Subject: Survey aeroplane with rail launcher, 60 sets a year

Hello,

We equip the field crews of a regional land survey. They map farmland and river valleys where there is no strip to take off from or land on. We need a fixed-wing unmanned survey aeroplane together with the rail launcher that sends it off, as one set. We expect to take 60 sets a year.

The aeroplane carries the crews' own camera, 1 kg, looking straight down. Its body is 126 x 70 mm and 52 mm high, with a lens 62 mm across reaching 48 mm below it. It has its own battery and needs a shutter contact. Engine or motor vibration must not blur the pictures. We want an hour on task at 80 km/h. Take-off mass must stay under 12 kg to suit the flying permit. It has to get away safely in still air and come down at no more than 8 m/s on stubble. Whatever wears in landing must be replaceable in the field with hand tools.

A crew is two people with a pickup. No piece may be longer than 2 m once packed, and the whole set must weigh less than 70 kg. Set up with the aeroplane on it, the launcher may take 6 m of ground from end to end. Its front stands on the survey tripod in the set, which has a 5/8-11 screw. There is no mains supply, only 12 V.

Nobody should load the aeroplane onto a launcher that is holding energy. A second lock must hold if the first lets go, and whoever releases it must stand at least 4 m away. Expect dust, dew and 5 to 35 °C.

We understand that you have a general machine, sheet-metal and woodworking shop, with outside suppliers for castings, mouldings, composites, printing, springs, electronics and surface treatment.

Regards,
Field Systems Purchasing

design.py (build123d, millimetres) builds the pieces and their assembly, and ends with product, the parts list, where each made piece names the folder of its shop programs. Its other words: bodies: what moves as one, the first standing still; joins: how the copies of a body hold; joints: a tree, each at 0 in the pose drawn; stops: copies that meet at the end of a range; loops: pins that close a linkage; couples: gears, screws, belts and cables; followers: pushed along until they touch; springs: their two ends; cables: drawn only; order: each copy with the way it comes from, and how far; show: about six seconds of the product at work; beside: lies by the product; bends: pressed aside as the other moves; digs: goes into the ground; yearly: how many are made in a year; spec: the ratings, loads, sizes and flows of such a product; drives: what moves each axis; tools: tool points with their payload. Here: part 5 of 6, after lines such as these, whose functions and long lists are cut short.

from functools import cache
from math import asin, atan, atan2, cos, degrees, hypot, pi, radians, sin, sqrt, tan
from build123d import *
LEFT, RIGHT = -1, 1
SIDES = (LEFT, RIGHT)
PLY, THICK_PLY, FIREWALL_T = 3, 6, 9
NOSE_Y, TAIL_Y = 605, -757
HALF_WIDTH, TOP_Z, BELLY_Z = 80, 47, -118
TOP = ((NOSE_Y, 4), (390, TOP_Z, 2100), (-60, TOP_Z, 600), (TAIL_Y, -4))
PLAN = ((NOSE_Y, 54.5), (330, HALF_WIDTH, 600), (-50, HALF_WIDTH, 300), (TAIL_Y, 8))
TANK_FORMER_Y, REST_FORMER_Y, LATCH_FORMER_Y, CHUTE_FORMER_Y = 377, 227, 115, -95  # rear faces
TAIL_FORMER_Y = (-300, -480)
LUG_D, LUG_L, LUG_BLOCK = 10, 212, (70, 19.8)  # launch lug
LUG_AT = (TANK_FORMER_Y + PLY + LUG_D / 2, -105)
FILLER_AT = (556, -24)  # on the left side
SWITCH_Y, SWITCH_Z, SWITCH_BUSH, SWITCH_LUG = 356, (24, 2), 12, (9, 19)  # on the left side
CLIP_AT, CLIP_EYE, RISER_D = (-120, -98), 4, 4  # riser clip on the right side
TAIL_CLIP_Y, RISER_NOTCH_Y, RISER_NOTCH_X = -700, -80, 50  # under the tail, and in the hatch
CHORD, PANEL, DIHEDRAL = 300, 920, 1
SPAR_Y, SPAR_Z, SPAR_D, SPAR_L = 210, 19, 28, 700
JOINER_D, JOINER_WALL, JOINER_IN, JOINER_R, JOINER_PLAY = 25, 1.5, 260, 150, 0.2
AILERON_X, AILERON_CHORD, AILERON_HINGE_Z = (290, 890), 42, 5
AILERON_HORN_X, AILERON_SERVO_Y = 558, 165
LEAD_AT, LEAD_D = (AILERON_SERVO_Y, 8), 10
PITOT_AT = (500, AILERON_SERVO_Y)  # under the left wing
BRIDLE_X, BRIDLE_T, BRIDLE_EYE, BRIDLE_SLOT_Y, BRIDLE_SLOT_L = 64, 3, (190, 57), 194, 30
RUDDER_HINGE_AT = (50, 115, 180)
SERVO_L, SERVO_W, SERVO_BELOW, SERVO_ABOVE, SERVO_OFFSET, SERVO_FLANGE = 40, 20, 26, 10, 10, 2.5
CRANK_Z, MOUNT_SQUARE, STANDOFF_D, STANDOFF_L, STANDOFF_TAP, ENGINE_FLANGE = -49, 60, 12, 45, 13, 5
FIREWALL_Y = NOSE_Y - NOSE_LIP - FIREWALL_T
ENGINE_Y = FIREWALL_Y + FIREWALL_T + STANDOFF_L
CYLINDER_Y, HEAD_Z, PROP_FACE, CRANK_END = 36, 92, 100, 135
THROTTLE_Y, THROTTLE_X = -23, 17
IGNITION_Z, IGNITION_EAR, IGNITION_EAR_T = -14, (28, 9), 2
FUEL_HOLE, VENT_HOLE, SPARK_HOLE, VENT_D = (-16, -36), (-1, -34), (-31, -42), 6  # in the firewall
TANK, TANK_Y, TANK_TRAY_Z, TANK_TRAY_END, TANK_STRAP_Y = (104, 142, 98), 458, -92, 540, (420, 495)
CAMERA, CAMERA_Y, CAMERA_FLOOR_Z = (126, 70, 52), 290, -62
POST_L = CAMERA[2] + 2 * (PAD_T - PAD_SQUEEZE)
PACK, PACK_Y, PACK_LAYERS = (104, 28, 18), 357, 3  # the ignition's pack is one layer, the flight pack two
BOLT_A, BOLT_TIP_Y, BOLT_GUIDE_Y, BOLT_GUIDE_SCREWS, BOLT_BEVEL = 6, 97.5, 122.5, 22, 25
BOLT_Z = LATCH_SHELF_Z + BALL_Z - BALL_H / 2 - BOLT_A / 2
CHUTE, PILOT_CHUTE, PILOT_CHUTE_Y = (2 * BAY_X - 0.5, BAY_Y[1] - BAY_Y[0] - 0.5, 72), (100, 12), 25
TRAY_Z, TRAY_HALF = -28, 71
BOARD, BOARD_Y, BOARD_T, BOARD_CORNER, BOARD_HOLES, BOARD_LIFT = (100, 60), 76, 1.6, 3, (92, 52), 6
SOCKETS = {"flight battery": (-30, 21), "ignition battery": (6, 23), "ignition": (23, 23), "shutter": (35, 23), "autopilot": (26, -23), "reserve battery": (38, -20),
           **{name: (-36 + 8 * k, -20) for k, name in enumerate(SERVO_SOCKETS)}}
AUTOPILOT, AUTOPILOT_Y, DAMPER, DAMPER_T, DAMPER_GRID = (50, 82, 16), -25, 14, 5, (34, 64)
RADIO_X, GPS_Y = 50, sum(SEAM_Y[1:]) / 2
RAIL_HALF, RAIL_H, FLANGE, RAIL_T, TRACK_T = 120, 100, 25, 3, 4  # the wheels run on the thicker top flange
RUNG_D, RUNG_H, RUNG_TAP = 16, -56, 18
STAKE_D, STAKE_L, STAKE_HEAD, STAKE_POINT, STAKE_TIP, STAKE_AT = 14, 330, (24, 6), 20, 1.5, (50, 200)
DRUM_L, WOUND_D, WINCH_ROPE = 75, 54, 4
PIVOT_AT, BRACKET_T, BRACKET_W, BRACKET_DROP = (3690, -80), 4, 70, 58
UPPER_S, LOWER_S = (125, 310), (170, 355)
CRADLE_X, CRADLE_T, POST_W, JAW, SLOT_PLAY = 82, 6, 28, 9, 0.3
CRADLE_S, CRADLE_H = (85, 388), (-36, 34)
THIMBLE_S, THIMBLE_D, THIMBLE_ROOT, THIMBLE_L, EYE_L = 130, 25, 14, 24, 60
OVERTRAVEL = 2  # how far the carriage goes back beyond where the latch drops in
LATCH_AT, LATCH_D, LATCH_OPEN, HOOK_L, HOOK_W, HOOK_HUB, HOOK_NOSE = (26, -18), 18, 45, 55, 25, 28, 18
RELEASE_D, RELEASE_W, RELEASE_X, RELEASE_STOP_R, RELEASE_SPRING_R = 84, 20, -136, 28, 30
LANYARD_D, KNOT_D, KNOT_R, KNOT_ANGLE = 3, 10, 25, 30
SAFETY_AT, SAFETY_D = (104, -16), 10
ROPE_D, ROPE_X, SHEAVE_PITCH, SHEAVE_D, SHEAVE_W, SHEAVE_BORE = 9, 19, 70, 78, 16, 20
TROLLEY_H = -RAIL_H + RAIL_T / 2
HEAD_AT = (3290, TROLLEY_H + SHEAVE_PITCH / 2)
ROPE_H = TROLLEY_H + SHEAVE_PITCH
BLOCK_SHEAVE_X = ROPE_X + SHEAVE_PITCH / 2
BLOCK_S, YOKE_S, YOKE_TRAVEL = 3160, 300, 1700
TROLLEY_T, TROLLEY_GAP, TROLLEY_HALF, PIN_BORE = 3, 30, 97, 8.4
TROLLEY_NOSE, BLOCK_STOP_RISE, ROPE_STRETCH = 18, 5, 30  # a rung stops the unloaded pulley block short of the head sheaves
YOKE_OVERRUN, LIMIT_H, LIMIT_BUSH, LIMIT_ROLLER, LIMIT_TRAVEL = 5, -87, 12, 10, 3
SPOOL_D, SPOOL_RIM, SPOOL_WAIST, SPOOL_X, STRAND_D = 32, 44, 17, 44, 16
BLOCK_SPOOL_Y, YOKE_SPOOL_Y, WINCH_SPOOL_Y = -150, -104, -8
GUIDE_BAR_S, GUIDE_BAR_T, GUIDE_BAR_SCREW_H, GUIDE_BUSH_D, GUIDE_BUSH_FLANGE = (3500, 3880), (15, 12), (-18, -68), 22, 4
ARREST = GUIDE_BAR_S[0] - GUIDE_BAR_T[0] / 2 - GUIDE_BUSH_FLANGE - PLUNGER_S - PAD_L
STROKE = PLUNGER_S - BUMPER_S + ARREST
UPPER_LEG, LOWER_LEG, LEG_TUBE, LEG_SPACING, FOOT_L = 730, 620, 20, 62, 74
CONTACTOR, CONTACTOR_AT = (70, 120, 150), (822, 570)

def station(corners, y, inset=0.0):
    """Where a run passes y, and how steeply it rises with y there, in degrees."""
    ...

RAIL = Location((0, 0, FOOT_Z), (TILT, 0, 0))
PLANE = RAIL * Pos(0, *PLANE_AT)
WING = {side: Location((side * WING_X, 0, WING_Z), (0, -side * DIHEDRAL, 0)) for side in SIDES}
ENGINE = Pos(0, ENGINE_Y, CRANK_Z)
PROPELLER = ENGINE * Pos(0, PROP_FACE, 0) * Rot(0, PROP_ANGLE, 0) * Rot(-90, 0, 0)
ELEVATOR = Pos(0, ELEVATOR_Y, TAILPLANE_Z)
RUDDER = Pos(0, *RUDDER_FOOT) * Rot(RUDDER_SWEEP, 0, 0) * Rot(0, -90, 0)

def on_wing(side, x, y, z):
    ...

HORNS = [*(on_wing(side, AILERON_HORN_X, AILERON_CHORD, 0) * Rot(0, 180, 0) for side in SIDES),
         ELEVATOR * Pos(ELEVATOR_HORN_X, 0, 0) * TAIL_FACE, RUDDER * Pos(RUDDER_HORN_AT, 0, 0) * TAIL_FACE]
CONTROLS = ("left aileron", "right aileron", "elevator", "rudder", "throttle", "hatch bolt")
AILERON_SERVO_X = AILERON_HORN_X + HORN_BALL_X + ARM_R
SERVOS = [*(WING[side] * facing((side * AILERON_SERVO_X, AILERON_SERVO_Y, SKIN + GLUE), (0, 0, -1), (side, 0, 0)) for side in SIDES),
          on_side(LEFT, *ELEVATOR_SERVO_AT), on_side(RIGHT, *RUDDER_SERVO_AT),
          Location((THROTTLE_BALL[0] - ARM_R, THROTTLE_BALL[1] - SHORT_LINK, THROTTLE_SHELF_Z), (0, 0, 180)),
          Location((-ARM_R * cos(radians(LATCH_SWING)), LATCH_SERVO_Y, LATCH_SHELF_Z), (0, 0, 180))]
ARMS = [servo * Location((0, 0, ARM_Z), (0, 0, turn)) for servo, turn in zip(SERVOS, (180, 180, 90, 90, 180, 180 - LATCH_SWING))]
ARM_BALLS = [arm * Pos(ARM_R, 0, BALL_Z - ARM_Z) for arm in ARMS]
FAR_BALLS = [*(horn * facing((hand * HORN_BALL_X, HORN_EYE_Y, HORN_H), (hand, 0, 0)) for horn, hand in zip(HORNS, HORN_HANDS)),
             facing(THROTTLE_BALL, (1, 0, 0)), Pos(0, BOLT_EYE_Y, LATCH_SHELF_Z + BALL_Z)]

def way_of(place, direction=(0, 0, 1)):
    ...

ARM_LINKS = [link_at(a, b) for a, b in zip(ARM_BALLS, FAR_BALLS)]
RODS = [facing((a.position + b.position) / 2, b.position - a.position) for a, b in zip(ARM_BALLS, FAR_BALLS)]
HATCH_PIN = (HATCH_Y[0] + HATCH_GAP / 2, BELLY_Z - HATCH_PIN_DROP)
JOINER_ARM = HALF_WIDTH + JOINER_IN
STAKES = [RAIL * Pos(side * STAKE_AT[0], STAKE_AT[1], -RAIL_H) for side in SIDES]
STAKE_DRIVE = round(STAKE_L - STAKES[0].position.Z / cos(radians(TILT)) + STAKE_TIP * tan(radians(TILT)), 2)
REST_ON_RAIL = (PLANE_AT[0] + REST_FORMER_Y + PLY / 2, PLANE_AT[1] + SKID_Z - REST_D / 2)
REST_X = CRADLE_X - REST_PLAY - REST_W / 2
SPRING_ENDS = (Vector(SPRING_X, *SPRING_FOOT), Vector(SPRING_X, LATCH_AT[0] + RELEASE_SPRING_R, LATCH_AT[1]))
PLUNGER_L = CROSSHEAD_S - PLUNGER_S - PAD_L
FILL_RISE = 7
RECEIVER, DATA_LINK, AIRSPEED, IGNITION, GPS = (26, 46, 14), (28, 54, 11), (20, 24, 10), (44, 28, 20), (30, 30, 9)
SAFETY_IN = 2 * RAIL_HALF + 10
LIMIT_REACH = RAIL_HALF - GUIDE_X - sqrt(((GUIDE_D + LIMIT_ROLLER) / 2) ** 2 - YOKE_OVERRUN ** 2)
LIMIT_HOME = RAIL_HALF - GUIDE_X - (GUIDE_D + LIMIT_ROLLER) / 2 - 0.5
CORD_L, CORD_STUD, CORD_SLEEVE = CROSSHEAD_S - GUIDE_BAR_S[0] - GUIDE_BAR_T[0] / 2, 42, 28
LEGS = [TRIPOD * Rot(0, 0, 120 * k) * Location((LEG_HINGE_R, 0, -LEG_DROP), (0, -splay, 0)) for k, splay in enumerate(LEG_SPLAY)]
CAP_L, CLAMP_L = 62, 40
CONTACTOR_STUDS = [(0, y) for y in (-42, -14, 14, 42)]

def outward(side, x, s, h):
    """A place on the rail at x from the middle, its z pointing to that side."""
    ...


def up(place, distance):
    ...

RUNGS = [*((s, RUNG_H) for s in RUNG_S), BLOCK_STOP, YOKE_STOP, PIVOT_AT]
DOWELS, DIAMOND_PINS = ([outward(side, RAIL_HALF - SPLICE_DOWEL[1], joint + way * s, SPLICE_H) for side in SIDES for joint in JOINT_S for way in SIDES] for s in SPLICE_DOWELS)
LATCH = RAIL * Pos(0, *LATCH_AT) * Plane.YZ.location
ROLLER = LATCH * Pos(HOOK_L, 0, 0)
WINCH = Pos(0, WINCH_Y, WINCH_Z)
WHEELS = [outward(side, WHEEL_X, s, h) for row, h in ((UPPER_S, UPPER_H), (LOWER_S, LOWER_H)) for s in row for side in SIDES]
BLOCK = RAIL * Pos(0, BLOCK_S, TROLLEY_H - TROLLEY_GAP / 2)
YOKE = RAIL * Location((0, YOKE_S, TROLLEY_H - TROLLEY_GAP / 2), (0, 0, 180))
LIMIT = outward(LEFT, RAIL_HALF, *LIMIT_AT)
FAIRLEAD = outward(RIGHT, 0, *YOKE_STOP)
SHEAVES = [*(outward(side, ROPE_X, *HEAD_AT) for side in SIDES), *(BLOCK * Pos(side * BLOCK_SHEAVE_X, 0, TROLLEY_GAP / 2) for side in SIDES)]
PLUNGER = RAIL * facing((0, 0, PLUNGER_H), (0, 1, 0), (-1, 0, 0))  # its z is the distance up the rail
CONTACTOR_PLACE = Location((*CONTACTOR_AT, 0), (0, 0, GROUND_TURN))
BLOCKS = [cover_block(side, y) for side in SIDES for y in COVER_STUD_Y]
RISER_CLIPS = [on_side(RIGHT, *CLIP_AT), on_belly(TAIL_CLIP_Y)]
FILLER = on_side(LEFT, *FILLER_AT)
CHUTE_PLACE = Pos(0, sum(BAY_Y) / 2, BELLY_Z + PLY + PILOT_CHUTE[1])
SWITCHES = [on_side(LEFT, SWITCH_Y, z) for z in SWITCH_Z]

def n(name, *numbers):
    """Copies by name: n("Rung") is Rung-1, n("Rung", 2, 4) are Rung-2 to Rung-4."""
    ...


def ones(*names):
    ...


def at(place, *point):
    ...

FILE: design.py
def way(place, *direction):
    return [round(v, 6) for v in way_of(place, direction or (0, 0, 1)).normalized()]


def along(direction, distance):
    return [v * distance for v in direction]


RAILWARD, RAIL_UP, RAIL_DOWN, RAIL_BACK = way(RAIL, 0, 1, 0), way(RAIL), way(RAIL, 0, 0, -1), way(RAIL, 0, -1, 0)
TO = {LEFT: [-1, 0, 0], RIGHT: [1, 0, 0]}
HAND = {LEFT: "Left", RIGHT: "Right"}
ROD_NAMES = [*n("Aileron rod", 1, 2), "Elevator rod-1", "Rudder rod-1", *n("Short rod", 1, 2)]
HORN_PLATES = [*n("Aileron horn plate", 1, 2), *n("Tail horn plate", 1, 2)]
HORN_SCREW_NAMES = [n("Aileron horn screw", 1, 2), n("Aileron horn screw", 3, 4), n("Tail horn screw", 1, 2), n("Tail horn screw", 3, 4)]
SURFACES = ones("Left aileron", "Right aileron", "Elevator", "Rudder")
SURFACE_HINGES = ((1, 4), (5, 8), (9, 12), (13, 15))
HINGED_TO = ones("Left rear spar", "Right rear spar", "Tailplane", "Fin")
FORMERS = ones("Firewall", "Tank former", "Rest former", "Latch former", "Chute former", "Boom former", "Tail former")
SHELVES = ones("Throttle shelf", "Tank tray", "Camera floor", "Latch shelf", "Avionics tray")
ENGINE_PARTS = ones("Crankcase", "Cylinder", "Silencer", "Plug cap", "Carburettor")
AVIONICS = ones("Receiver", "Data link", "Airspeed sensor", "Reserve battery")
SPLICE_PINS = ("Splice dowel", "Diamond pin")

BODIES = {
    "launcher": [],
    "drum": ["Winch drum-1"],
    "yoke": [*n("Yoke plate", 1, 2), *n("Guide", 5, 8), *n("Guide bolt", 5, 8), *n("Guide nut", 5, 8), *n("Spool", 3, 5), *n("Trolley screw", 5, 7), *n("Trolley nut", 5, 7)],
    "fairlead": ["Fairlead roller-1"],
    "limit switch": ["Limit plunger-1"],
    "pulley block": [*n("Block plate", 1, 2), *n("Guide", 1, 4), *n("Guide bolt", 1, 4), *n("Guide nut", 1, 4), *n("Spool", 1, 2), *n("Trolley screw", 1, 4), *n("Trolley nut", 1, 4),
                     *n("Sheave pin", 1, 2), *n("Sheave ring", 1, 2), *n("Sheave inner ring", 3, 4)],
    **{f"sheave {k}": [f"Sheave-{k}", f"Sheave outer ring-{k}"] for k in range(1, 5)},
    "latch": [*ones("Latch hook", "Latch shaft", "Release wheel", "Shaft washer", "Shaft screw", "Roller hub", "Roller screw", "Roller nut", "Spring peg"),
              *n("Cross pin", 1, 2), *n("Latch inner ring", 1, 2)],
    "latch roller": ["Roller-1"],
    "safety pin": ["Safety pin-1"],
    **{f"stake {k}": [f"Stake-{k}"] for k in (1, 2)},
    "arrester": [*ones("Plunger", "Plunger pad", "Rebound buffer", "Crosshead", "Crosshead screw", "Plunger knob"), *n("Cord end", 3, 4), *n("Cord nut", 3, 4)],
    "carriage": [*ones("Keel", "Rope screw", "Rope nut", "Rest bar", "Rest spacer", "Bumper"), *n("Bumper screw", 1, 4), *n("Thimble", 1, 2), *n("Rest screw", 1, 2),
                 *n("Cradle side", 1, 2), *n("Axle", 1, 2), *n("Cross spacer", 1, 4), *n("Wheel spacer", 1, 8), *n("Wheel inner ring", 1, 8),
                 *n("Axle nut", 1, 4), *n("Wheel screw", 1, 4), *n("Wheel nut", 1, 4), *n("Keeper", 1, 2), *n("Keeper screw", 1, 2)],
    **{f"rest roller {k}": [f"Rest roller-{k}"] for k in (1, 2)},
    **{f"wheel {k}": [f"Wheel-{k}", f"Wheel outer ring-{k}"] for k in range(1, 9)},
    "aircraft": [
        *FORMERS, *SHELVES, *ENGINE_PARTS, *AVIONICS,
        *ones("Left side", "Right side", "Belly", "Deck", "Top cover", "Cover strip", "Rear cover", "Joiner", "Launch lug", "Left skid", "Right skid", "Window", "Bolt guide",
              "Pitot", "Tailplane", "Fin", "Filler", "Filler nut", "Camera collar", "Hinge block",
              "Grommet", "Ignition module", "Tank", "Camera", "Camera plate", "Flight battery", "Ignition battery", "Battery strap", "Power board", "Autopilot", "GPS antenna"),
        *ones(*(f"{hand} {name}" for hand in HAND.values() for name in ("wing skin", "wing core", "rear spar"))),
        *(copy for name in ("Doubler", "Gusset", "Lug block", "Lug clip", "Tail tip", "Bridle lug", "Riser clip", "Bay wall", "Bay end", "Hatch sill", "Fixed leaf", "Guide screw",
                            "Ignition screw", "Ignition nut", "Trailing edge", "Tip edge", "Root rib",
                            "Tip rib", "Spar tube", "Wing dowel", "Wing nut", "Wing bolt", "Wing washer", "Tank strap", "Camera pad", "Switch", "Switch nut") for copy in n(name, 1, 2)),
        *(copy for name in ("Servo plate", "Standoff", "Engine screw", "Firewall washer", "Firewall screw", "Camera post", "Post screw", "Camera screw",
                            "Board spacer", "Board screw", "Board nut", "Damper", "Hinge screw", "Skid mount", "Skid block", "Skid screw", "Skid nut") for copy in n(name, 1, 4)),
        *(copy for name in ("Cover block", "Stud receptacle", "Cover stud") for copy in n(name, 1, len(BLOCKS))),
        *n("Hinge tongue", 1, 15), *n("Servo", 1, 6), *n("Servo screw", 1, 24)],
    "propeller": ones("Crankshaft", "Spinner back", "Propeller", "Propeller washer", "Propeller nut", "Spinner", "Spinner screw"),
    "parachute": ones("Parachute", "Pilot chute"),
    "hatch": [*ones("Hatch", "Hatch catch"), *n("Hatch leaf", 1, 2)],
    **{CONTROLS[k]: [SURFACES[k], *n("Hinge fork", *SURFACE_HINGES[k]), HORN_PLATES[k], *HORN_SCREW_NAMES[k], f"Horn-{k + 1}", f"Link ball-{k + 7}", f"Horn bolt-{k + 1}", f"Horn nut-{k + 1}"]
       for k in range(4)},
    "throttle": ["Throttle lever-1", "Link ball-11", "Ball screw-7"],
    "hatch bolt": ["Hatch bolt-1", "Link ball-12", "Ball screw-8"],
    **{f"{control} arm": [f"{name}-{k}" for name in ("Servo shaft", "Servo arm", "Arm screw", "Link ball", "Ball screw")] for k, control in enumerate(CONTROLS, 1)},
    **{f"{control} rod": [ROD_NAMES[k - 1], *(f"{name}-{end}" for name in ("Ball link", "Rod nut") for end in (k, k + 6))] for k, control in enumerate(CONTROLS, 1)},
}


def glued(one, *others):
    return [[one, other, "glue"] for other in others]


def wing_joins(side, k):
    skin, core, spar = ones(*(f"{HAND[side]} {name}" for name in ("wing skin", "wing core", "rear spar")))
    return [*glued(skin, core, spar, f"Trailing edge-{k}", f"Tip edge-{k}"), *glued(core, spar, f"Spar tube-{k}", f"Servo plate-{k}", f"Root rib-{k}", f"Tip rib-{k}"),
            *glued(spar, f"Trailing edge-{k}", f"Tip edge-{k}", f"Wing dowel-{k}", f"Root rib-{k}", f"Tip rib-{k}"), *glued(f"Root rib-{k}", f"Spar tube-{k}", f"Wing dowel-{k}"),
            [f"Wing nut-{k}", f"Root rib-{k}", "press"]]  # its prongs are driven into the rib


def side_joins(side, k):
    wall, doubler, first = f"{HAND[side]} side-1", f"Doubler-{k}", 5 * k - 4
    return [*glued(wall, doubler, f"Gusset-{k}", f"Lug block-{k}", f"Servo plate-{k + 2}", f"Cover block-{first}", f"Cover block-{first + 4}",
                   *ones("Belly", "Deck", "Cover strip", "Tailplane", "Firewall", "Tank former", "Chute former", "Boom former", "Tail former", "Throttle shelf", "Tank tray", "Camera floor")),
            *glued(doubler, *n("Cover block", first + 1, first + 3), *ones("Rest former", "Latch former", "Camera floor", "Latch shelf", "Avionics tray", "Joiner", "Cover strip")),
            *glued("Firewall-1", f"Gusset-{k}"), *glued("Joiner-1", f"Bridle lug-{k}"), *glued("Belly-1", f"Lug block-{k}", f"Hatch sill-{k}"),
            *glued(f"Bay wall-{k}", f"Hatch sill-{k}", *n("Bay end", 1, 2), *ones("Avionics tray", "Latch former", "Chute former")), *glued("Avionics tray-1", f"Bay end-{k}"),
            *glued("Hatch-1", f"Hatch leaf-{k}"), *glued("Tailplane-1", f"Tail tip-{k}")]


# Screws that stay in metal without a lock nut are set with removable threadlocker, which is not listed
JOINS = [
    *(join for k, side in enumerate(SIDES, 1) for join in (*wing_joins(side, k), *side_joins(side, k))),
    *glued("Belly-1", "Window-1", "Hinge block-1", "Riser clip-2", *FORMERS[:5], *n("Skid block", 1, 4)), *glued("Fin-1", "Deck-1", "Tailplane-1"), *glued("Firewall-1", "Throttle shelf-1"),
    *glued("Tank former-1", "Tank tray-1", "Camera floor-1"), *glued("Latch former-1", "Latch shelf-1", "Avionics tray-1"), *glued("Chute former-1", "Avionics tray-1"),
    *glued("Rest former-1", "Camera floor-1", "Latch shelf-1"), *([f"Skid nut-{k}", f"Skid block-{k}", "press"] for k in range(1, 5)),
    *(join for k in range(1, len(BLOCKS) + 1) for join in ([f"Stud receptacle-{k}", f"Cover block-{k}", "glue"], [f"Cover stud-{k}", f"Stud receptacle-{k}", "clamp"])),
    *glued("Hatch-1", "Hatch catch-1"), *glued("Right side-1", "Riser clip-1"), *glued("Left wing skin-1", "Pitot-1"),
    *(join for k in range(4) for join in (*glued(HINGED_TO[k], *n("Hinge tongue", *SURFACE_HINGES[k])), *glued(SURFACES[k], *n("Hinge fork", *SURFACE_HINGES[k])))),
    # Held by double-sided tape
    *glued("Avionics tray-1", *AVIONICS, *n("Damper", 1, 4)), *glued("Autopilot-1", *n("Damper", 1, 4)), *glued("Cover strip-1", "GPS antenna-1"),
    *glued("Camera floor-1", "Camera pad-1", "Camera collar-1"), *glued("Camera plate-1", "Camera pad-2"),
    # The straps close by hook and loop
    *([strap, other, "tie"] for strap in n("Tank strap", 1, 2) for other in ("Tank-1", "Tank tray-1")),
    *(["Battery strap-1", other, "tie"] for other in ones("Flight battery", "Ignition battery", "Camera floor")),
    *([f"Wheel-{k}", f"Wheel outer ring-{k}", "press"] for k in range(1, 9)), *([f"Sheave-{k}", f"Sheave outer ring-{k}", "press"] for k in range(1, 5)),
    ["Cross pin-1", "Latch hook-1", "press"], ["Cross pin-1", "Latch shaft-1", "press"], ["Cross pin-2", "Latch shaft-1", "press"],
    ["Latch outer ring-1", "Left foot rail-1", "press"], ["Latch outer ring-2", "Right foot rail-1", "press"],
    *([f"{pin}-{k + 1}", f"Splice-{k // 2 + 1}", "press"] for pin in SPLICE_PINS for k in range(len(DOWELS))),
    ["Guide bush-1", "Rear guide bar-1", "press"], ["Guide bush-2", "Front guide bar-1", "press"], ["Rebound buffer-1", "Plunger-1", "press"],
    ["Camera bag-1", "Case-1", "rests"], ["Winch battery-1", "Carton-1", "rests"], ["Red clamp-1", "Winch battery-1", "clamp"], ["Black clamp-1", "Winch battery-1", "clamp"],
    ["Boot-1", "Contactor-1", "press"], ["Boot-2", "Winch-1", "press"],  # stretched over their studs
]


def joint(name, kind, on, place, axis=(0, 0, 1), moves=None, **more):
    return {"name": name, "type": kind, "on": on, "moves": moves or name, "at": at(place), "axis": way(place, *axis), **more}


ROPE_PER_DEGREE = pi * (WOUND_D - WINCH_ROPE) / 360  # as if all of the rope lay in the outer layer
WINCH_TURN = round(YOKE_TRAVEL / ROPE_PER_DEGREE)
LIMIT_RANGE = [LIMIT_REACH - LIMIT_HOME - LIMIT_TRAVEL, LIMIT_REACH - LIMIT_HOME]
THROWS = ([-20, 20], [-20, 20], [-20, 20], [-25, 25], [-37.5, 37.5], [0, 12])
STAKED = {"stake 1": STAKE_DRIVE, "stake 2": STAKE_DRIVE}
TRIPPED = {**STAKED, "latch": LATCH_OPEN}
LAUNCHED = {**TRIPPED, "carriage": STROKE}
FLY_OFF, HATCH_OPEN, CHUTE_DROP = 1500, 120, 220
UNBOLTED = {**LAUNCHED, "release": FLY_OFF, "hatch bolt": THROWS[5][1]}
X_AXIS, Y_AXIS = (1, 0, 0), (0, 1, 0)

JOINTS = [
    *(joint(f"stake {k}", "slide", "launcher", place, (0, 0, -1), range=[0, STAKE_DRIVE], holds_by="load", comes_out=True) for k, place in enumerate(STAKES, 1)),  # held by the soil
    joint("winch", "hinge", "launcher", WINCH, X_AXIS, "drum", range=[-YOKE_OVERRUN * WINCH_TURN / YOKE_TRAVEL, WINCH_TURN]),
    joint("yoke", "slide", "launcher", YOKE, (0, -1, 0), range=[-YOKE_OVERRUN, YOKE_TRAVEL]),
    joint("fairlead", "hinge", "launcher", FAIRLEAD),
    joint("limit switch", "slide", "launcher", LIMIT, range=LIMIT_RANGE),
    joint("safety pin", "slide", "launcher", outward(RIGHT, RAIL_HALF, *SAFETY_AT), range=[0, SAFETY_IN + 10], loose=True),
    joint("latch", "hinge", "launcher", LATCH, range=[0, LATCH_OPEN]),
    joint("latch roller", "hinge", "latch", ROLLER),
    joint("carriage", "slide", "launcher", RAIL * Pos(0, sum(UPPER_S) / 2, 0), Y_AXIS, range=[-OVERTRAVEL, STROKE], after=TRIPPED, holds_by=["Roller-1", "Keel-1"]),
    *(joint(f"wheel {k}", "hinge", "carriage", place) for k, place in enumerate(WHEELS, 1)),
    *(joint(f"rest roller {k}", "hinge", "carriage", outward(side, REST_X, *REST_ON_RAIL)) for k, side in enumerate(SIDES, 1)),
    joint("pulley block", "slide", "launcher", BLOCK, Y_AXIS, range=[-STROKE / 2, ROPE_STRETCH]),
    *(joint(f"sheave {k}", "hinge", "launcher" if k < 3 else "pulley block", place) for k, place in enumerate(SHEAVES, 1)),
    joint("arrester", "slide", "launcher", up(PLUNGER, GUIDE_BAR_S[0]), range=[0, ARREST]),
    joint("release", "slide", "carriage", PLANE * Pos(0, *LUG_AT), Y_AXIS, "aircraft", range=[0, FLY_OFF], comes_out=True, holds_by=["Keeper-1", "Launch lug-1"], after=LAUNCHED),
    joint("propeller", "hinge", "aircraft", PLANE * PROPELLER),
    *(joint(CONTROLS[k], "hinge", "aircraft", PLANE * on_wing(side, AILERON_HORN_X, AILERON_CHORD, AILERON_HINGE_Z), X_AXIS, range=THROWS[k]) for k, side in enumerate(SIDES)),
    joint("elevator", "hinge", "aircraft", PLANE * ELEVATOR, X_AXIS, range=THROWS[2]),
    joint("rudder", "hinge", "aircraft", PLANE * RUDDER * Pos(RUDDER_HINGE_AT[1], 0, 0), X_AXIS, range=THROWS[3]),
    joint("throttle", "hinge", "aircraft", PLANE * ENGINE * Pos(THROTTLE_X, THROTTLE_Y, 0), X_AXIS, range=THROWS[4]),
    joint("hatch bolt", "slide", "aircraft", PLANE * Pos(0, BOLT_GUIDE_Y, BOLT_Z), Y_AXIS, range=THROWS[5]),
    # The bolt keeps the hatch shut; once it is drawn, the pilot chute's spring and the air throw the hatch open, and the bag falls free of it
    joint("hatch", "hinge", "aircraft", PLANE * Pos(0, *HATCH_PIN), (-1, 0, 0), range=[0, 165], holds_by="load", after=UNBOLTED),
    joint("parachute", "slide", "aircraft", PLANE * CHUTE_PLACE, (0, 0, -1), range=[0, CHUTE_DROP], comes_out=True, holds_by="load", after={**UNBOLTED, "hatch": HATCH_OPEN}),
    *(joint(f"{control} servo", "hinge", "aircraft", PLANE * arm, moves=f"{control} arm") for control, arm in zip(CONTROLS, ARMS)),
    *(joint(f"{control} rod", "ball", f"{control} arm", PLANE * link, X_AXIS) for control, link in zip(CONTROLS, ARM_LINKS)),
]


def put(copies, source=None, travel=None, **more):
    step = {"put": [copies] if isinstance(copies, str) else copies, **more}
    return {**step, "from": source, "travel": travel} if source else step


def each(name, places, travel, frame=Pos(), first=1):
    """One step for each copy, which comes in along its own z."""
    return [put(f"{name}-{k}", way(frame * place), travel) for k, place in enumerate(places, first)]


def group(name, *steps):
    return {"group": name, "steps": list(steps)}


def sheave_group(k, place):
    return group(f"sheave {k}", put(f"Sheave-{k}"), put([f"Sheave inner ring-{k}", f"Sheave outer ring-{k}"], way(place), 20))


def trolley_steps(name, plate, parts, guides, pins):
    return group(name, put(f"{plate}-1"), *(put(copies, RAIL_UP, 40) for copies in (n("Guide", *guides), *parts)), put(f"{plate}-2", RAIL_UP, 30),
                 put([*n("Guide bolt", *guides), *n("Trolley screw", *pins)], RAIL_UP, 60), put([*n("Guide nut", *guides), *n("Trolley nut", *pins)], RAIL_DOWN, 20))


def rail_group(side, k):
    hand, pair = HAND[side], (2 * k - 1, 2 * k)
    return group(f"{hand.lower()} rail", put(f"{hand} middle rail-1"),
                 *(step for j in pair for step in (group(f"splice {j}", put(f"Splice-{j}"), *(put(n(pin, 2 * j - 1, 2 * j), TO[side], 15) for pin in SPLICE_PINS)),
                                                   put(f"@splice {j}", TO[-side], 40))),
                 put(f"{hand} foot rail-1", TO[side], 40), put(f"{hand} head rail-1", TO[side], 40),
                 put(f"Left draw lug-{k}", TO[side], 70), put(f"Right draw lug-{k}", TO[side], 70), put(f"Draw bolt-{k}", RAIL_BACK, 30), put(f"Draw nut-{k}", RAILWARD, 20),
                 *(put(f"Joint lug-{j}", TO[side], 30) for j in pair), put(n("Joint lug screw", *pair), TO[-side], 20), put(n("Joint lug nut", *pair), TO[side], 15),
                 put(f"Joint bolt-{k}", RAIL_BACK, 20), put(f"Joint nut-{k}", RAILWARD, 15),
                 put([*n("Draw lug screw", 4 * k - 3, 4 * k), *n("Splice screw", 3 * k - 2, 3 * k), f"Lock screw-{k}"], TO[side], 25))


def wheel_steps(k):
    out = way(WHEELS[k - 1])
    return [group(f"wheel {k}", put(f"Wheel-{k}"), put([f"Wheel inner ring-{k}", f"Wheel outer ring-{k}"], along(out, -1), 25)), put(f"Wheel spacer-{k}", out, 40), put(f"@wheel {k}", out, 40)]


LAUNCHER_STEPS = [
    put("Foot plate-1"),
    put(ones("Winch", "Winch drum"), [0, 0, 1], 100), put(n("Winch screw", 1, 4), [0, 0, -1], 25), put("Boot-2", TO[RIGHT], 30),
    *(rail_group(side, k) for k, side in enumerate(SIDES, 1)),
    *(sheave_group(k, place) for k, place in enumerate(SHEAVES, 1)),
    group("head sheaves", put("Head axle-1"), put("Middle spacer-1", TO[RIGHT], 140),
          *(step for k, side in enumerate(SIDES, 1) for step in (put(f"@sheave {k}", TO[side], 120), put(f"Head spacer-{k}", TO[side], 100)))),
    trolley_steps("pulley block", "Block plate", ([*n("Spool", 1, 2), *n("Sheave pin", 1, 2)], "@sheave 3", "@sheave 4", n("Sheave ring", 1, 2)), (1, 4), (1, 4)),
    trolley_steps("yoke", "Yoke plate", (n("Spool", 3, 5),), (5, 8), (5, 7)),
    group("rear guide bar", put("Rear guide bar-1"), put("Guide bush-1", RAIL_BACK, 20)),
    group("front guide bar", put("Front guide bar-1"), put("Guide bush-2", RAILWARD, 20), put("Brake block-1", RAIL_BACK, 20), put(n("Brake screw", 1, 2), RAIL_BACK, 55)),
    group("rest", put("Rest bar-1"), put("Rest spacer-1", TO[RIGHT], 150), put("Rest roller-1", TO[LEFT], 30), put("Rest roller-2", TO[RIGHT], 30)),
    group("carriage", put("Keel-1"), put("Thimble-1", TO[LEFT], 20), put("Thimble-2", TO[RIGHT], 20), put("Rope screw-1", TO[LEFT], 70), put("Rope nut-1", TO[RIGHT], 15),
          put(n("Axle", 1, 2), TO[RIGHT], 130),
          *(step for k, side in enumerate(SIDES, 1) for step in (
              put([f"Cross spacer-{k}", f"Cross spacer-{k + 2}"], TO[side], 120), put(f"Cradle side-{k}", TO[side], 40),
              *(step for number in range(k, 9, 2) for step in wheel_steps(number)),
              put([f"Axle nut-{k}", f"Axle nut-{k + 2}", f"Wheel screw-{k}", f"Wheel screw-{k + 2}", f"Keeper-{k}"], TO[side], 40),
              put(f"Keeper screw-{k}", TO[side], 25), put([f"Wheel nut-{k}", f"Wheel nut-{k + 2}"], TO[-side], 15))),
          put("@rest", RAIL_UP, 60), put("Bumper-1", RAILWARD, 30), put(["Rest screw-1", *n("Bumper screw", 1, 2)], TO[LEFT], 25), put(["Rest screw-2", *n("Bumper screw", 3, 4)], TO[RIGHT], 25)),
    group("ladder", put("@left rail"), put(ones("Limit switch", "Limit plunger"), TO[LEFT], 30), put("Limit nut-1", TO[RIGHT], 25),
          put([*n("Rung", 1, len(RUNGS)), "Rope guard-1", "Foot bridge-1"], TO[RIGHT], 40), put("Fairlead roller-1", TO[RIGHT], 2 * RAIL_HALF),
          *(put(f"@{name}", TO[RIGHT], 260) for name in ("head sheaves", "rear guide bar", "front guide bar", "pulley block", "yoke")),
          put("@carriage", path=[along(RAILWARD, 60), along(TO[RIGHT], 260)]),
          put([*n("Rung screw", 1, 10), *n("Guide bar screw", 1, 3), *n("Bridge screw", 1, 2), "Guard screw-1", "Tip buffer-1"], TO[LEFT], 25), put("@right rail", TO[RIGHT], 40),
          put([*n("Rung screw", 11, 20), *n("Guide bar screw", 4, 6), *n("Bridge screw", 3, 4), "Guard screw-2", "Tip buffer-2"], TO[RIGHT], 25),
          put("Buffer screw-1", TO[LEFT], 35), put("Buffer screw-2", TO[RIGHT], 35),
          put(n("Bridge nut", 1, 2), TO[RIGHT], 15), put(n("Bridge nut", 3, 4), TO[LEFT], 15),
          put("Stop screw-1", TO[RIGHT], 25), put("Stop post-1", TO[LEFT], 15),
          put("Tripod bracket-1", RAIL_DOWN, 100), put("Pivot screw-1", TO[LEFT], 25), put("Pivot screw-2", TO[RIGHT], 25)),
    put("@ladder", RAIL_UP, 200), put(n("Foot screw", 1, 4), RAIL_DOWN, 25),
    *(put(n("Foot nut", 2 * k - 1, 2 * k), path=[along(RAIL_UP, 12), along(TO[-side], 40), along(RAIL_DOWN, 1), along(RAILWARD, 60)]) for k, side in enumerate(SIDES, 1)),
    put(["Tripod head-1", *n("Leg tube", 1, 6), *(copy for name in ("Leg cap", "Leg clamp", "Lower leg", "Leg runner", "Leg foot") for copy in n(name, 1, 3))], [0, 0, -1], 40),
    put("Tripod nut-1", [0, 0, 1], 20), put(n("Stake", 1, 2), RAIL_UP, STAKE_L),
    group("hook", put("Latch hook-1"), put(ones("Roller hub", "Roller"), RAILWARD, 30), put("Roller screw-1", TO[RIGHT], 40), put("Roller nut-1", TO[LEFT], 15)),
    group("release wheel", put("Release wheel-1"), put("Spring peg-1", TO[RIGHT], 25)),

    put("@hook", RAIL_UP, 60), put("Latch shaft-1", TO[LEFT], 290), put("Cross pin-1", RAIL_UP, 35),
    *(put([f"Latch inner ring-{k}", f"Latch outer ring-{k}"], TO[side], 45) for k, side in enumerate(SIDES, 1)),
    put("Shaft washer-1", TO[RIGHT], 10), put("Shaft screw-1", TO[RIGHT], 20), put("@release wheel", TO[LEFT], 45), put("Cross pin-2", RAIL_UP, 60),
    group("spring foot", put("Spring foot-1"), put("Spring nut-1", TO[RIGHT], 20)), put("@spring foot", TO[LEFT], 20), put("Spring nut-2", TO[RIGHT], 15),
    put("Latch spring-1", way(RAIL, 0, SPRING_ENDS[1].Z - SPRING_ENDS[0].Z, SPRING_ENDS[0].Y - SPRING_ENDS[1].Y), 50),
    put("Plunger-1", RAILWARD, PLUNGER_L), put("Plunger pad-1", RAIL_BACK, 25),
    put("Brake shoe-1", RAIL_UP, 30), put(n("Brake bolt", 1, 2), RAIL_UP, 85),
    *(put(copies, RAIL_DOWN, 45) for copies in (n("Brake washer", 1, 2), n("Brake spring", 1, 2), n("Brake washer", 3, 4), n("Brake nut", 1, 2))),
    *(put([f"Shock cord-{k}", f"Cord end-{k}", f"Cord end-{k + 2}"], RAILWARD, CORD_L + CORD_STUD) for k in (1, 2)),
    put("Rebound buffer-1", RAILWARD, 45), put("Crosshead-1", RAILWARD, 45),
    put(ones("Crosshead screw", "Plunger knob"), RAILWARD, 35), put(n("Cord nut", 1, 2), RAIL_BACK, 35), put(n("Cord nut", 3, 4), RAILWARD, 40),
    put(n("Elastic", 1, 2), in_place="threaded"),  # each spool is slid between the plates with the slack loop round it, and its screw put through
    put("Safety pin-1", TO[RIGHT], SAFETY_IN + 10),
]


def servo_steps(k):
    out = way(PLANE * SERVOS[k - 1])
    return [put([f"Servo-{k}", f"Servo shaft-{k}"], out, 35), put(n("Servo screw", 4 * k - 3, 4 * k), out, 15), put(f"Servo arm-{k}", out, 10), put(f"Arm screw-{k}", out, 10)]


def rod_group(k):
    ends = ((k, way(PLANE * RODS[k - 1], 0, 0, -1)), (k + 6, way(PLANE * RODS[k - 1])))
    return group(f"{CONTROLS[k - 1]} rod", put(ROD_NAMES[k - 1]),
                 *(step for end, out in ends for step in (put(f"Rod nut-{end}", out, 15), put([f"Ball link-{end}", f"Link ball-{end}"], out, 15))))


def rod_steps(k):
    near, far = way_of(PLANE * ARM_BALLS[k - 1]), way_of(PLANE * FAR_BALLS[k - 1])
    return [rod_group(k), put(f"@{CONTROLS[k - 1]} rod", list((near + far).normalized()), 20), put(f"Ball screw-{k}", list(near), 15),
            put(f"Horn bolt-{k}", list(far), 20), put(f"Horn nut-{k}", list(-far), 10)]


def surface_steps(k, frame):
    forward, out = way(PLANE * frame, 0, 1, 0), way_of(PLANE * HORNS[k - 1])
    hinges = [put([f"Hinge tongue-{j}", f"Hinge fork-{j}"], forward, 20) for j in range(SURFACE_HINGES[k - 1][0], SURFACE_HINGES[k - 1][1] + 1)]
    return [group(CONTROLS[k - 1], put(SURFACES[k - 1]), *hinges, put(f"Horn-{k}", list(out), 15), put(HORN_PLATES[k - 1], list(-out), 15), put(HORN_SCREW_NAMES[k - 1], list(-out), 25)),
            put(f"@{CONTROLS[k - 1]}", [-v for v in forward], 60)]


def wing_group(side, k):
    hand, panel = HAND[side], PLANE * WING[side]
    below, behind, root, tip = way(panel, 0, 0, -1), way(panel, 0, -1, 0), way(panel, -side, 0, 0), way(panel, side, 0, 0)
    return group(f"{hand.lower()} wing", put(f"{hand} wing core-1"), put([f"Spar tube-{k}", f"Servo plate-{k}"], below, 40), put(f"{hand} rear spar-1", behind, 20),
                 put([f"Trailing edge-{k}", f"Tip edge-{k}"], behind, 20), put(f"{hand} wing skin-1", tip, PANEL),
                 group(f"root rib {k}", put(f"Root rib-{k}"), put(f"Wing nut-{k}", tip, 15)), put(f"@root rib {k}", root, 20), put(f"Wing dowel-{k}", root, 40), put(f"Tip rib-{k}", tip, 10),
                 *surface_steps(k, WING[side]), *servo_steps(k), *rod_steps(k), *([put("Pitot-1", below, 10)] if side == LEFT else []))


def side_group(side, k):
    blocks = range(5 * k - 4, 5 * k + 1)
    fittings = [put(n("Switch", 1, 2), way(PLANE * SWITCHES[0], 0, 0, -1), 35), put(n("Switch nut", 1, 2), way(PLANE * SWITCHES[0]), 30),
                put("Filler-1", way(PLANE * FILLER), 20), put("Filler nut-1", way(PLANE * FILLER, 0, 0, -1), 20)]
    return group(f"{HAND[side].lower()} side", put(f"{HAND[side]} side-1"), put([f"Doubler-{k}", f"Servo plate-{k + 2}", f"Gusset-{k}", f"Lug block-{k}"], TO[-side], 30),
                 put([f"Cover block-{j}" for j in blocks], TO[-side], 30), *(put(f"Stud receptacle-{j}", way(PLANE * BLOCKS[j - 1], 0, 0, -1), 20) for j in blocks),
                 *(fittings if side == LEFT else [put("Riser clip-1", TO[side], 20)]))


AIRCRAFT_STEPS = [
    *(side_group(side, k) for k, side in enumerate(SIDES, 1)),
    group("camera floor", put("Camera floor-1"), put("Camera pad-1", RAIL_UP, 20), put(n("Camera post", 1, 4), RAIL_UP, 20), put(n("Post screw", 1, 4), RAIL_DOWN, 20),
          put("Camera collar-1", RAIL_UP, POST_L + 5)),
    group("latch shelf", put("Latch shelf-1"), *servo_steps(6)),
    group("throttle shelf", put("Throttle shelf-1"), *servo_steps(5)),
    group("avionics", put("Avionics tray-1"), put([*n("Board spacer", 1, 4), *n("Damper", 1, 4), *AVIONICS], RAIL_UP, 20), put(ones("Power board", "Autopilot"), RAIL_UP, 20),
          put(n("Board screw", 1, 4), RAIL_DOWN, 20), put(n("Board nut", 1, 4), RAIL_UP, 10)),
    group("firewall", put("Firewall-1"), put("Grommet-1", RAILWARD, 15), put(n("Standoff", 1, 4), RAILWARD, 20), put(n("Firewall washer", 1, 4), RAIL_BACK, 10), put(n("Firewall screw", 1, 4), RAIL_BACK, 25),
          put("@throttle shelf", RAIL_BACK, 20)),
    group("crutch", put("Chute former-1"),
          *(put(copies, RAILWARD, 20) for copies in ("@avionics", "Bay end-1", "Bay end-2", n("Bay wall", 1, 2), "Latch former-1", "@latch shelf", "Rest former-1", "@camera floor", "Tank former-1", "Tank tray-1"))),
    group("joiner", put("Joiner-1"), *(put(f"Bridle lug-{k}", way(PLANE * WING[side], side, 0, 0), JOINER_ARM) for k, side in enumerate(SIDES, 1))),
    put("@left side"), put(FORMERS[5:], TO[RIGHT], 30), put("@crutch", TO[RIGHT], 40), put("@firewall", TO[RIGHT], 40),
    put("@joiner", way(PLANE * WING[LEFT], 1, 0, 0), JOINER_ARM), put("@right side", way(PLANE * WING[RIGHT], 1, 0, 0), JOINER_ARM),
    group("belly", put("Belly-1"), put(["Window-1", "Hinge block-1", *n("Hatch sill", 1, 2), *n("Skid block", 1, 4)], RAIL_UP, 20), put(n("Skid nut", 1, 4), RAIL_UP, 15), put("Riser clip-2", RAIL_DOWN, 15)),
    put("@belly", RAIL_DOWN, 60), put("Tailplane-1", RAIL_BACK, 130), put("Tail tip-1", TO[LEFT], 20), put("Tail tip-2", TO[RIGHT], 20),
    put(ones("Deck", "Cover strip"), RAIL_UP, 60), put(ones("Fin", "GPS antenna"), RAIL_UP, 70), put("Launch lug-1", TO[RIGHT], LUG_L), put(n("Lug clip", 1, 2), RAIL_UP, 20),
    *surface_steps(3, ELEVATOR), *surface_steps(4, RUDDER), *servo_steps(3), *servo_steps(4), *rod_steps(3), *rod_steps(4),
    rod_group(5), put("@throttle rod", RAILWARD, 70), put("Ball screw-5", RAIL_UP, 15),
    put("Ignition module-1", RAIL_UP, 50), put(n("Ignition screw", 1, 2), RAILWARD, 20), put(n("Ignition nut", 1, 2), RAIL_BACK, 10),
    put([*ENGINE_PARTS, "Throttle lever-1", "Crankshaft-1"], RAILWARD, 60), put(n("Engine screw", 1, 4), RAILWARD, 20), put("Ball screw-7", TO[RIGHT], 15),
    *(put(name, RAILWARD, 60) for name in ones("Spinner back", "Propeller", "Propeller washer", "Propeller nut", "Spinner", "Spinner screw")),
    put("Tank-1", RAIL_UP, 150), put(n("Tank strap", 1, 2), in_place="tied"),
    put("Ignition battery-1", RAIL_UP, 120), put("Flight battery-1", RAIL_UP, 120), put("Battery strap-1", in_place="tied"),
    put("Camera-1", RAIL_UP, 170), group("camera plate", put("Camera plate-1"), put("Camera pad-2", RAIL_DOWN, 10)), put("@camera plate", RAIL_UP, 70), put(n("Camera screw", 1, 4), RAIL_UP, 15),
    put(ones("Parachute", "Pilot chute"), RAIL_DOWN, 100),
    group("hatch", put("Hatch-1"), put("Hatch catch-1", RAIL_UP, 20), *(put([f"Fixed leaf-{k}", f"Hatch leaf-{k}"], RAIL_DOWN, 10) for k in (1, 2))),
    put("@hatch", RAIL_DOWN, 70), put(n("Hinge screw", 1, 4), RAIL_DOWN, 15), group("bolt", put("Bolt guide-1"), put("Hatch bolt-1", RAIL_BACK, 60)), put("@bolt", path=[along(RAILWARD, 24), along(RAIL_UP, 150)]),
    put(n("Guide screw", 1, 2), RAIL_UP, 150), rod_group(6), put("@hatch bolt rod", RAIL_UP, 150), put(["Ball screw-6", "Ball screw-8"], RAIL_UP, 150),
    put(n("Skid mount", 1, 4), RAIL_DOWN, 20), put(ones("Left skid", "Right skid"), RAIL_DOWN, 20), put(n("Skid screw", 1, 4), RAIL_DOWN, 25),
    *(step for k, side in enumerate(SIDES, 1) for step in (
        wing_group(side, k), put(f"@{HAND[side].lower()} wing", way(PLANE * WING[side], side, 0, 0), JOINER_IN + 10),
        group(f"wing bolt {k}", put(f"Wing bolt-{k}"), put(f"Wing washer-{k}", way(PLANE * WING[side], side, 0, 0), 25)), put(f"@wing bolt {k}", way(PLANE * WING[side], -side, 0, 0), 25))),
    put(ones("Top cover", "Rear cover"), RAIL_UP, 60), *each("Cover stud", BLOCKS, 25, PLANE),
]

GROUND_STEPS = [
    put(["Case-1", *n("Case corner", 1, 8), *n("Case latch", 1, 2)], [0, 0, 1], 100), put("Camera bag-1", [0, 0, 1], 100),
    put("Carton-1", [0, 0, 1], 100), put("Winch battery-1", [0, 0, 1], 210), put(ones("Red clamp", "Black clamp"), [0, 0, 1], 40),
    put("Contactor-1", [0, 0, 1], 100), put("Boot-1", [0, 0, 1], 30), put(ones("Hand control", "Rocker"), [0, 0, 1], 100),
]


def cable(d, finish, *stretches):
    """A stretch is (body, frame, points); a point may be followed by the way that the cable runs there."""
    marks = [(body, frame, point) for body, frame, points in stretches for point in points]
    spots = [Vector(at(frame, *point[:3])) for _, frame, point in marks]
    ways = [(spots[min(k + 1, len(spots) - 1)] - spots[max(k - 1, 0)]).normalized() for k in range(len(spots))]
    return {"d": d, "finish": finish, "through": [[body, list(spot), way(frame, *point[3:]) if point[3:] else [round(v, 4) for v in heading]]
                                                  for (body, frame, point), spot, heading in zip(marks, spots, ways)]}


def aboard(d, finish, *points):
    return cable(d, finish, ("aircraft", PLANE, points))


def on_ground(d, finish, *points):
    return cable(d, finish, ("launcher", Pos(), points))


AHEAD, BACK, UPWARD, DOWNWARD = (0, 1, 0), (0, -1, 0), (0, 0, 1), (0, 0, -1)
BLACK_LEAD, RED_LEAD, CORD = "black rubber", "#d8301e rubber", "#2a1410 fabric"
SERVO_CORES, CORE_STEP = ("#e88a1c plastic", "#d8301e plastic", "#5a3214 plastic"), 0.8  # pulse, plus and minus
BEND, SLEEVE_D, SLEEVE_L = SHEAVE_PITCH / 2, 16, 25


def rope_eye(body, x, s, h, root, hand):
    """A stitched eye round a pin along x, and the sleeve over its throat; hand: the way that the rope leaves it."""
    r, throat, out, back = (root + ROPE_D) / 2, s + hand * (EYE_L - SLEEVE_L), (0, hand, 0), (0, -hand, 0)
    return [cable(ROPE_D, "black fabric", (body, RAIL, [(x, throat, h + 3, *back), (x, s, h + r, *back), (x, s - hand * r, h, *DOWNWARD), (x, s, h - r, *out), (x, throat, h - 3, *out)])),
            cable(SLEEVE_D, BLACK_LEAD, (body, RAIL, [(x, throat, h), (x, s + hand * EYE_L, h)]))]


def launch_rope(side):
    """From the carriage over a head sheave, round the pulley block, and under the head axle to the pivot's rung, which no wheel reaches."""
    inner, outer, (s, h) = side * ROPE_X, side * (ROPE_X + SHEAVE_PITCH), HEAD_AT
    rope = cable(ROPE_D, "black fabric",
                 ("carriage", RAIL, [(inner, THIMBLE_S + EYE_L, ROPE_H, *AHEAD)]),
                 ("launcher", RAIL, [(inner, s, ROPE_H, *AHEAD), (inner, s + BEND, h, *DOWNWARD), (inner, s, TROLLEY_H, *BACK)]),
                 ("pulley block", RAIL, [(inner, BLOCK_S, TROLLEY_H, *BACK), (side * BLOCK_SHEAVE_X, BLOCK_S - BEND, TROLLEY_H, side, 0, 0), (outer, BLOCK_S, TROLLEY_H, *AHEAD)]),
                 ("launcher", RAIL, [(outer, s, TROLLEY_H + (s - BLOCK_S) * (PIVOT_AT[1] - TROLLEY_H) / (PIVOT_AT[0] - BLOCK_S)), (outer, PIVOT_AT[0] - EYE_L, PIVOT_AT[1], *AHEAD)]))
    return [rope, *rope_eye("carriage", inner, THIMBLE_S, ROPE_H, THIMBLE_ROOT, 1), *rope_eye("launcher", outer, *PIVOT_AT, RUNG_D, -1)]


def beside_fuselage(y, z, off):
    return station(PLAN, y)[0] + off, y, z


def over_top(x, y, lift=0):
    return x, y, station(TOP, y)[0] + RISER_D / 2 + 0.3 + lift


def socket(name, lift=0):
    """Where a lead drops into its plug on the power board."""
    x, y = SOCKETS[name]
    return x, BOARD_Y + y, TRAY_Z + BOARD_LIFT + BOARD_T + lift


def into(name):
    return (*socket(name, 14), *DOWNWARD), (*socket(name), *DOWNWARD)


def past_camera(side, z, x):
    """The lane from the battery bay aft: along the wall, clear of the camera's way out, then under the joiner to x."""
    return (side * 69, 322, z, *BACK), (side * 69, 262, z, *BACK), (side * 48, REST_FORMER_Y, z, *BACK), (x, 140, 4, *BACK)


def over_tank(x):
    return (x, 525, 11, *BACK), (x, 385, 11, *BACK)


def servo_lead(points, *before):
    """Three cores side by side, through points in the fuselage and any stretches before them."""
    return [cable(1.2, finish, *((body, frame * Pos(*[k * CORE_STEP] * 3), spots) for body, frame, spots in (*before, ("aircraft", PLANE, points))))
            for k, finish in enumerate(SERVO_CORES, -1)]


def tail_lead(k, x):
    start = SERVOS[k] * Pos(SERVO_OFFSET + SERVO_L / 2, 0, 6 - SERVO_BELOW)
    return servo_lead([(*at(start), *AHEAD), (x / 3, TAIL_FORMER_Y[1], -32, *AHEAD), (x, TAIL_FORMER_Y[0], -18), (x, CHUTE_FORMER_Y, 6, *AHEAD), (x, 25, 8, *AHEAD), *into(CONTROLS[k])])


def aileron_lead(k, side):
    inward, (y, z) = (-side, 0, 0), LEAD_AT
    in_wing = [(side * x, y + 1.5, z + 2, *inward) for x in (AILERON_SERVO_X + SERVO_OFFSET - SERVO_L / 2, 0)]
    return servo_lead([(side * 62, y + 1.5, z + 4, *inward), (side * 44, 140, 14, *BACK), (side * 40, 105, 16, *BACK), *into(CONTROLS[k])], ("aircraft", PLANE * WING[side], in_wing))


def switched(k, name):
    """A pack's plus runs through its switch, its minus straight to the board."""
    z, lane, wall = CAMERA_FLOOR_Z + (1.5 - k) * PACK[2], -6 - 8 * k, SWITCHES[k]
    end, (x, y, top) = -PACK[0] / 2, socket(name)
    rear, front = (at(wall, side * SWITCH_LUG[0], 0, 1 - PLY - SWITCH_LUG[1]) for side in SIDES)
    return [aboard(2.4, RED_LEAD, (end, PACK_Y + 6, z, -1, 0, 0), (end - 9, PACK_Y + 6, z + 9, *UPWARD), (end - 3, PACK_Y + 4, -12, *UPWARD), (end + 6, front[1] - 2, SWITCH_Z[k] - 5), (*front, -1, 0, 0)),
            aboard(2.4, RED_LEAD, (*rear, *BACK), (-63, 336, (SWITCH_Z[k] + lane) / 2), *past_camera(LEFT, lane, x - 2), (x - 2, y, -4, *DOWNWARD), (x - 2, y, top, *DOWNWARD)),
            aboard(2.4, BLACK_LEAD, (end, PACK_Y - 4, z, -1, 0, 0), (end - 12, PACK_Y - 6, -26 - 4 * k, *UPWARD), *past_camera(LEFT, lane - 4, x + 2), (x + 2, y, -4, *DOWNWARD), (x + 2, y, top, *DOWNWARD))]


PILOT_TOP = TRAY_Z + DAMPER_T + AUTOPILOT[2]


def to_autopilot(x, y):
    return (x, AUTOPILOT_Y + y, PILOT_TOP + 3, *DOWNWARD), (x, AUTOPILOT_Y + y, PILOT_TOP - 6, *DOWNWARD)


def unit_lead(x, y, height, port):
    return aboard(3, BLACK_LEAD, (x, y, TRAY_Z + height - 6, *UPWARD), (x, y, PILOT_TOP + 3, *UPWARD), ((x + port[0]) / 2, (y + AUTOPILOT_Y + port[1]) / 2, PILOT_TOP + 16), *to_autopilot(*port))


def stud(k):
    return at(CONTACTOR_PLACE, *CONTACTOR_STUDS[k], CONTACTOR[2] + 8)


TANK_NIPPLE = (TANK_Y + TANK[1] / 2 + 14, TANK_TRAY_Z + 0.62 * TANK[2])
RIM_R, WINCH_EYE_R = RELEASE_D / 2 - 3.5, (SPOOL_D + WINCH_ROPE) / 2

ROPES = [
    *(rope for side in SIDES for rope in launch_rope(side)),
    cable(WINCH_ROPE, "zinc steel", ("drum", WINCH, [(0, 0, 0)]), ("launcher", WINCH, [(0, 8, 2 - WOUND_D / 2, *AHEAD)]),
          ("yoke", YOKE * Pos(0, WINCH_SPOOL_Y, TROLLEY_GAP / 2),
           [(-1, EYE_L, 0, *BACK), (-WINCH_EYE_R, 0, 0, *BACK), (0, -WINCH_EYE_R, 0, 1, 0, 0), (WINCH_EYE_R, 0, 0, *AHEAD), (3, EYE_L, 0, *AHEAD)])),
    # The lanyard trips the latch at 100 N; only the first half metre of its five is drawn, without its toggle
    cable(LANYARD_D, "#cdb98a fabric", ("latch", LATCH * Rot(0, 0, KNOT_ANGLE), [(RIM_R, 0, RELEASE_X - RELEASE_W / 2, 0, 1, 0)]),
          ("latch", LATCH, [(0, RIM_R, RELEASE_X - RELEASE_W / 2, -1, 0, 0)]),
          ("launcher", Pos(), [(-150, -25, 85), (-190, 5, 8), (-300, 110, 2), (-420, 170, 2)])),
    # The cord that draws the safety pin is 5 m long too; only its beginning is drawn, and it moves with the pin
    cable(LANYARD_D, "#cdb98a fabric", ("safety pin", RAIL, [(RAIL_HALF + 40, SAFETY_AT[0], SAFETY_AT[1] + 19, 1, 0, 0)]),
          ("safety pin", Pos(), [(205, 115, 40, *DOWNWARD), (270, 140, 3, 0.9, 0.4, 0), (350, 175, 3, 0.9, 0.4, 0)])),
    # The strap by which the carriage is drawn back, and the tripod's carrying strap; both are flat webbing
    cable(8, "black fabric", ("carriage", RAIL, [(CRADLE_X + 3, CRADLE_S[1] + 3, 26, *AHEAD), (100, 410, 30), (RAIL_HALF + 7, 432, 4), (RAIL_HALF + 6, 460, -54)])),
    cable(14, "black fabric", ("launcher", LEGS[0], [(22, 0, -CAP_L + 10), (32, 6, -UPPER_LEG / 2), (26, 10, 50 - UPPER_LEG), (26, 40, -UPPER_LEG - 70)])),
    # The safety pin's tether ring, and the red strap and the cord that are tied round the winch
    cable(2.5, "zinc steel", ("launcher", RAIL, [(108 + 18 * cos(radians(turn)), 75 + 18 * sin(radians(turn)), 1.3) for turn in range(0, 361, 45)])),
    on_ground(5, "#d8301e fabric", (62, -107, 72), (62, -96, 92), (62, -80, 101), (62, -40, 101), (62, -20, 87)),
    on_ground(3, BLACK_LEAD, (96, -70, 100), (80, -104, 86), (62, -116, 52), (84, -126, 14), (120, -134, 2), (150, -150, 2)),
    # The bridle's two legs, the cords that hold them down, and the riser
    aboard(RISER_D, CORD, (-BRIDLE_X - BRIDLE_T / 2, *BRIDLE_EYE, 1, 0, 0), over_top(-57, 165), over_top(-66, 120), over_top(-16, 16), over_top(0, -82), over_top(2, -180)),
    aboard(RISER_D, CORD, (BRIDLE_X + BRIDLE_T / 2, *BRIDLE_EYE, -1, 0, 0), over_top(55, 150), over_top(53, 81), over_top(40, -17), over_top(19, -110), over_top(6, -180)),
    aboard(2.5, CORD, (-BRIDLE_X - BRIDLE_T / 2, *BRIDLE_EYE, -1, 0, 0), over_top(-75, 153), over_top(-77, 90), over_top(-73, 62)),
    aboard(2.5, CORD, over_top(55, 150), over_top(30, 60), over_top(18, -40), over_top(10, -140), over_top(4, -180, 3)),
    *(aboard(2.5, CORD, (x, *BRIDLE_EYE, 1, 0, 0), over_top(x + 8, 206, 6), over_top(x, 226, 3), over_top(x - 8, 206, 6), (x, *BRIDLE_EYE, 1, 0, 0))
      for x in (-BRIDLE_X - BRIDLE_T / 2, BRIDLE_X + BRIDLE_T / 2)),
    aboard(6, "zinc steel", over_top(4, -188, 1), over_top(4, -212, 1)), aboard(8, CORD, over_top(4, -250, 2), over_top(4, -274, 2)),  # the riser's swivel and knot
    aboard(2.5, CORD, (BRIDLE_X + BRIDLE_T / 2, *BRIDLE_EYE, 1, 0, 0), over_top(72, 118), over_top(78, 50), (HALF_WIDTH + 2.5, 10, TOP_Z), (HALF_WIDTH + 2, -30, 30)),
    aboard(2.5, CORD, (BRIDLE_X + BRIDLE_T / 2, *BRIDLE_EYE, 1, 0, 0), over_top(76, 240), beside_fuselage(290, 42, 2), beside_fuselage(407, 22, 2), beside_fuselage(560, -6, 2)),
    # Its loop stands clear of rudder, horn and elevator; the canopy pulls it out of both clips
    cable(RISER_D, CORD,
          ("aircraft", PLANE, [over_top(4, -180), over_top(4, -257), over_top(13, -454), over_top(14, -619), (18, -705, 7), (28, -768, 12), (34, -812, 9), (34, -826, -12), (28, -816, -50),
                               (16, -800, -76), (*at(RISER_CLIPS[1], 0, 0, CLIP_EYE), *way(RISER_CLIPS[1], 1, 0, 0)), beside_fuselage(-640, -78, 0), beside_fuselage(-586, -76, 3),
                               beside_fuselage(-315, -90, 3), beside_fuselage(*CLIP_AT, CLIP_EYE), beside_fuselage(-96, -114, 3), (68, RISER_NOTCH_Y - 2, BELLY_Z - 8),
                               (RISER_NOTCH_X + 1, RISER_NOTCH_Y, BELLY_Z, *UPWARD)]),
          ("parachute", PLANE * CHUTE_PLACE, [(RISER_NOTCH_X - 6, 12 - CHUTE[1] / 2, 6)]))]

HOSES = [
    aboard(5, "#e3c53c rubber", (-6, *TANK_NIPPLE, *AHEAD), (FUEL_HOLE[0], FIREWALL_Y - 6, FUEL_HOLE[1], *AHEAD), (FUEL_HOLE[0], FIREWALL_Y + FIREWALL_T, FUEL_HOLE[1], *AHEAD),
           (-20, ENGINE_Y - 22, CRANK_Z + 8), (-15, ENGINE_Y - 10, CRANK_Z + 4)),
    aboard(4, "#e3c53c rubber", (6, *TANK_NIPPLE, *AHEAD), (VENT_HOLE[0], FIREWALL_Y - 16, VENT_HOLE[1], *AHEAD), (VENT_HOLE[0], FIREWALL_Y + FIREWALL_T, VENT_HOLE[1], *AHEAD),
           *((12, FIREWALL_Y + FIREWALL_T + 3.5, z, *DOWNWARD) for z in (-50, -80)), (12, NOSE_Y + 6, BELLY_Z + 8, *DOWNWARD)),
    aboard(5, "#e3c53c rubber", (0, TANK_NIPPLE[0], TANK_NIPPLE[1] + FILL_RISE, *AHEAD), (-15, FILLER_AT[0] + 1, FILLER_AT[1], -1, 0, 0), (*at(FILLER, 0, 0, -12), *way(FILLER))),
    cable(3, "clear", ("aircraft", PLANE * WING[LEFT], [(-PITOT_AT[0], PITOT_AT[1], -10, *UPWARD), (11 - PITOT_AT[0], PITOT_AT[1] - 2, 6, 1, 0, 0), (0, LEAD_AT[0] - 2, 6, 1, 0, 0)]),
          ("aircraft", PLANE, [(-64, LEAD_AT[0] - 2, 8, 1, 0, 0), (-50, 140, 12, *BACK), (-RADIO_X - 4, 100, 10, *BACK), (-RADIO_X - 4, 50, 0), (-RADIO_X, AUTOPILOT_Y + 52, TRAY_Z + 6, *BACK)]))]

# Supply rails
#   6.6 V, 12 A peak, 1.4 A in cruise: flight battery, switch 1, power board; each of the six servos (2 A stalled) has a 3 A fuse of its own and its pulse from the autopilot,
#     so a short in one leaves the others, the hatch bolt and the autopilot alive
#   5 V, 0.8 A: converter on the power board, behind its own fuse; the autopilot, and through it receiver, data link, satellite receiver and airspeed sensor
#   6.6 V, 0.6 A, isolated: ignition battery, switch 2, fuse and kill stage on the power board, ignition module; from it the spark plug and the Hall sensor
#   6.6 V, 2.7 A peak: reserve battery, plugged into the power board for the flight; through a fuse and diodes it feeds only the hatch bolt and the 5 V converter
#   Camera: its own battery; the shutter closes through an optocoupler on the power board
#   12 V, 100 A peak: winch battery, isolator, breaker and reversing contactor, winch motor; the hand control holds the contactor in, and letting go stops it;
#     the limit switch lies in the lead of the hauling coil, so the winch can still pay out
LEADS = [
    *switched(0, "flight battery"), *switched(1, "ignition battery"),
    *aileron_lead(0, LEFT), *aileron_lead(1, RIGHT), *tail_lead(2, -9), *tail_lead(3, 9),
    *servo_lead([(*at(SERVOS[4], SERVO_OFFSET - SERVO_L / 2, 0, -20), 1, 0, 0), (28, 562, -77, *BACK), (30, 541, -55, *UPWARD), (30, 541, -5, *UPWARD), *over_tank(34),
                 (58, 362, 4), *past_camera(RIGHT, -8, 14),
                 (12, 100, 10, *BACK), *into("throttle")]),
    *servo_lead([(*at(SERVOS[5], SERVO_OFFSET + SERVO_L / 2, 0, -20), -1, 0, 0), (-52, 178, -102, *BACK), (-48, 158, -88, *UPWARD), (-42, 140, -10), (-40, 112, 8, *BACK), *into("hatch bolt")]),
    aboard(3, BLACK_LEAD, (12, FIREWALL_Y - IGNITION[2] + 6, IGNITION_Z, *BACK), (16, 556, -10), *over_tank(26), (57, 358, -1), *past_camera(RIGHT, -14, 23), *into("ignition")),
    aboard(5, "#8d9094 rubber", (-IGNITION[0] / 2, FIREWALL_Y - 12, -10, -1, 0, 0), (-39, 570, -24), (SPARK_HOLE[0], FIREWALL_Y - 4, SPARK_HOLE[1] + 1.2, *AHEAD), (SPARK_HOLE[0], 606, SPARK_HOLE[1] + 1.2, *AHEAD),
           (-44, 635, -36), (-49, 662, -12), (-44, ENGINE_Y + CYLINDER_Y, 38), (-18, ENGINE_Y + CYLINDER_Y, CRANK_Z + HEAD_Z + 13, 1, 0, 0)),
    aboard(2, BLACK_LEAD, (-IGNITION[0] / 2, FIREWALL_Y - 12, -20, -1, 0, 0), (-30, 572, -36), (SPARK_HOLE[0], FIREWALL_Y - 4, SPARK_HOLE[1] - 2.5, *AHEAD), (SPARK_HOLE[0], 606, SPARK_HOLE[1] - 2.5, *AHEAD),
           (-30, 705, CRANK_Z), (-15, ENGINE_Y + PROP_FACE - 18, CRANK_Z, 1, 0, 0)),
    aboard(2, BLACK_LEAD, (20, CAMERA_Y - CAMERA[1] / 2, -24, *BACK), (26, 238, -22), (32, SPAR_Y, -20, *BACK), (36, 140, 6, *BACK), *into("shutter")),
    aboard(4, BLACK_LEAD, (*socket("autopilot"), *UPWARD), (*socket("autopilot", 18), *UPWARD), (12, 32, 20), *to_autopilot(0, 33)),
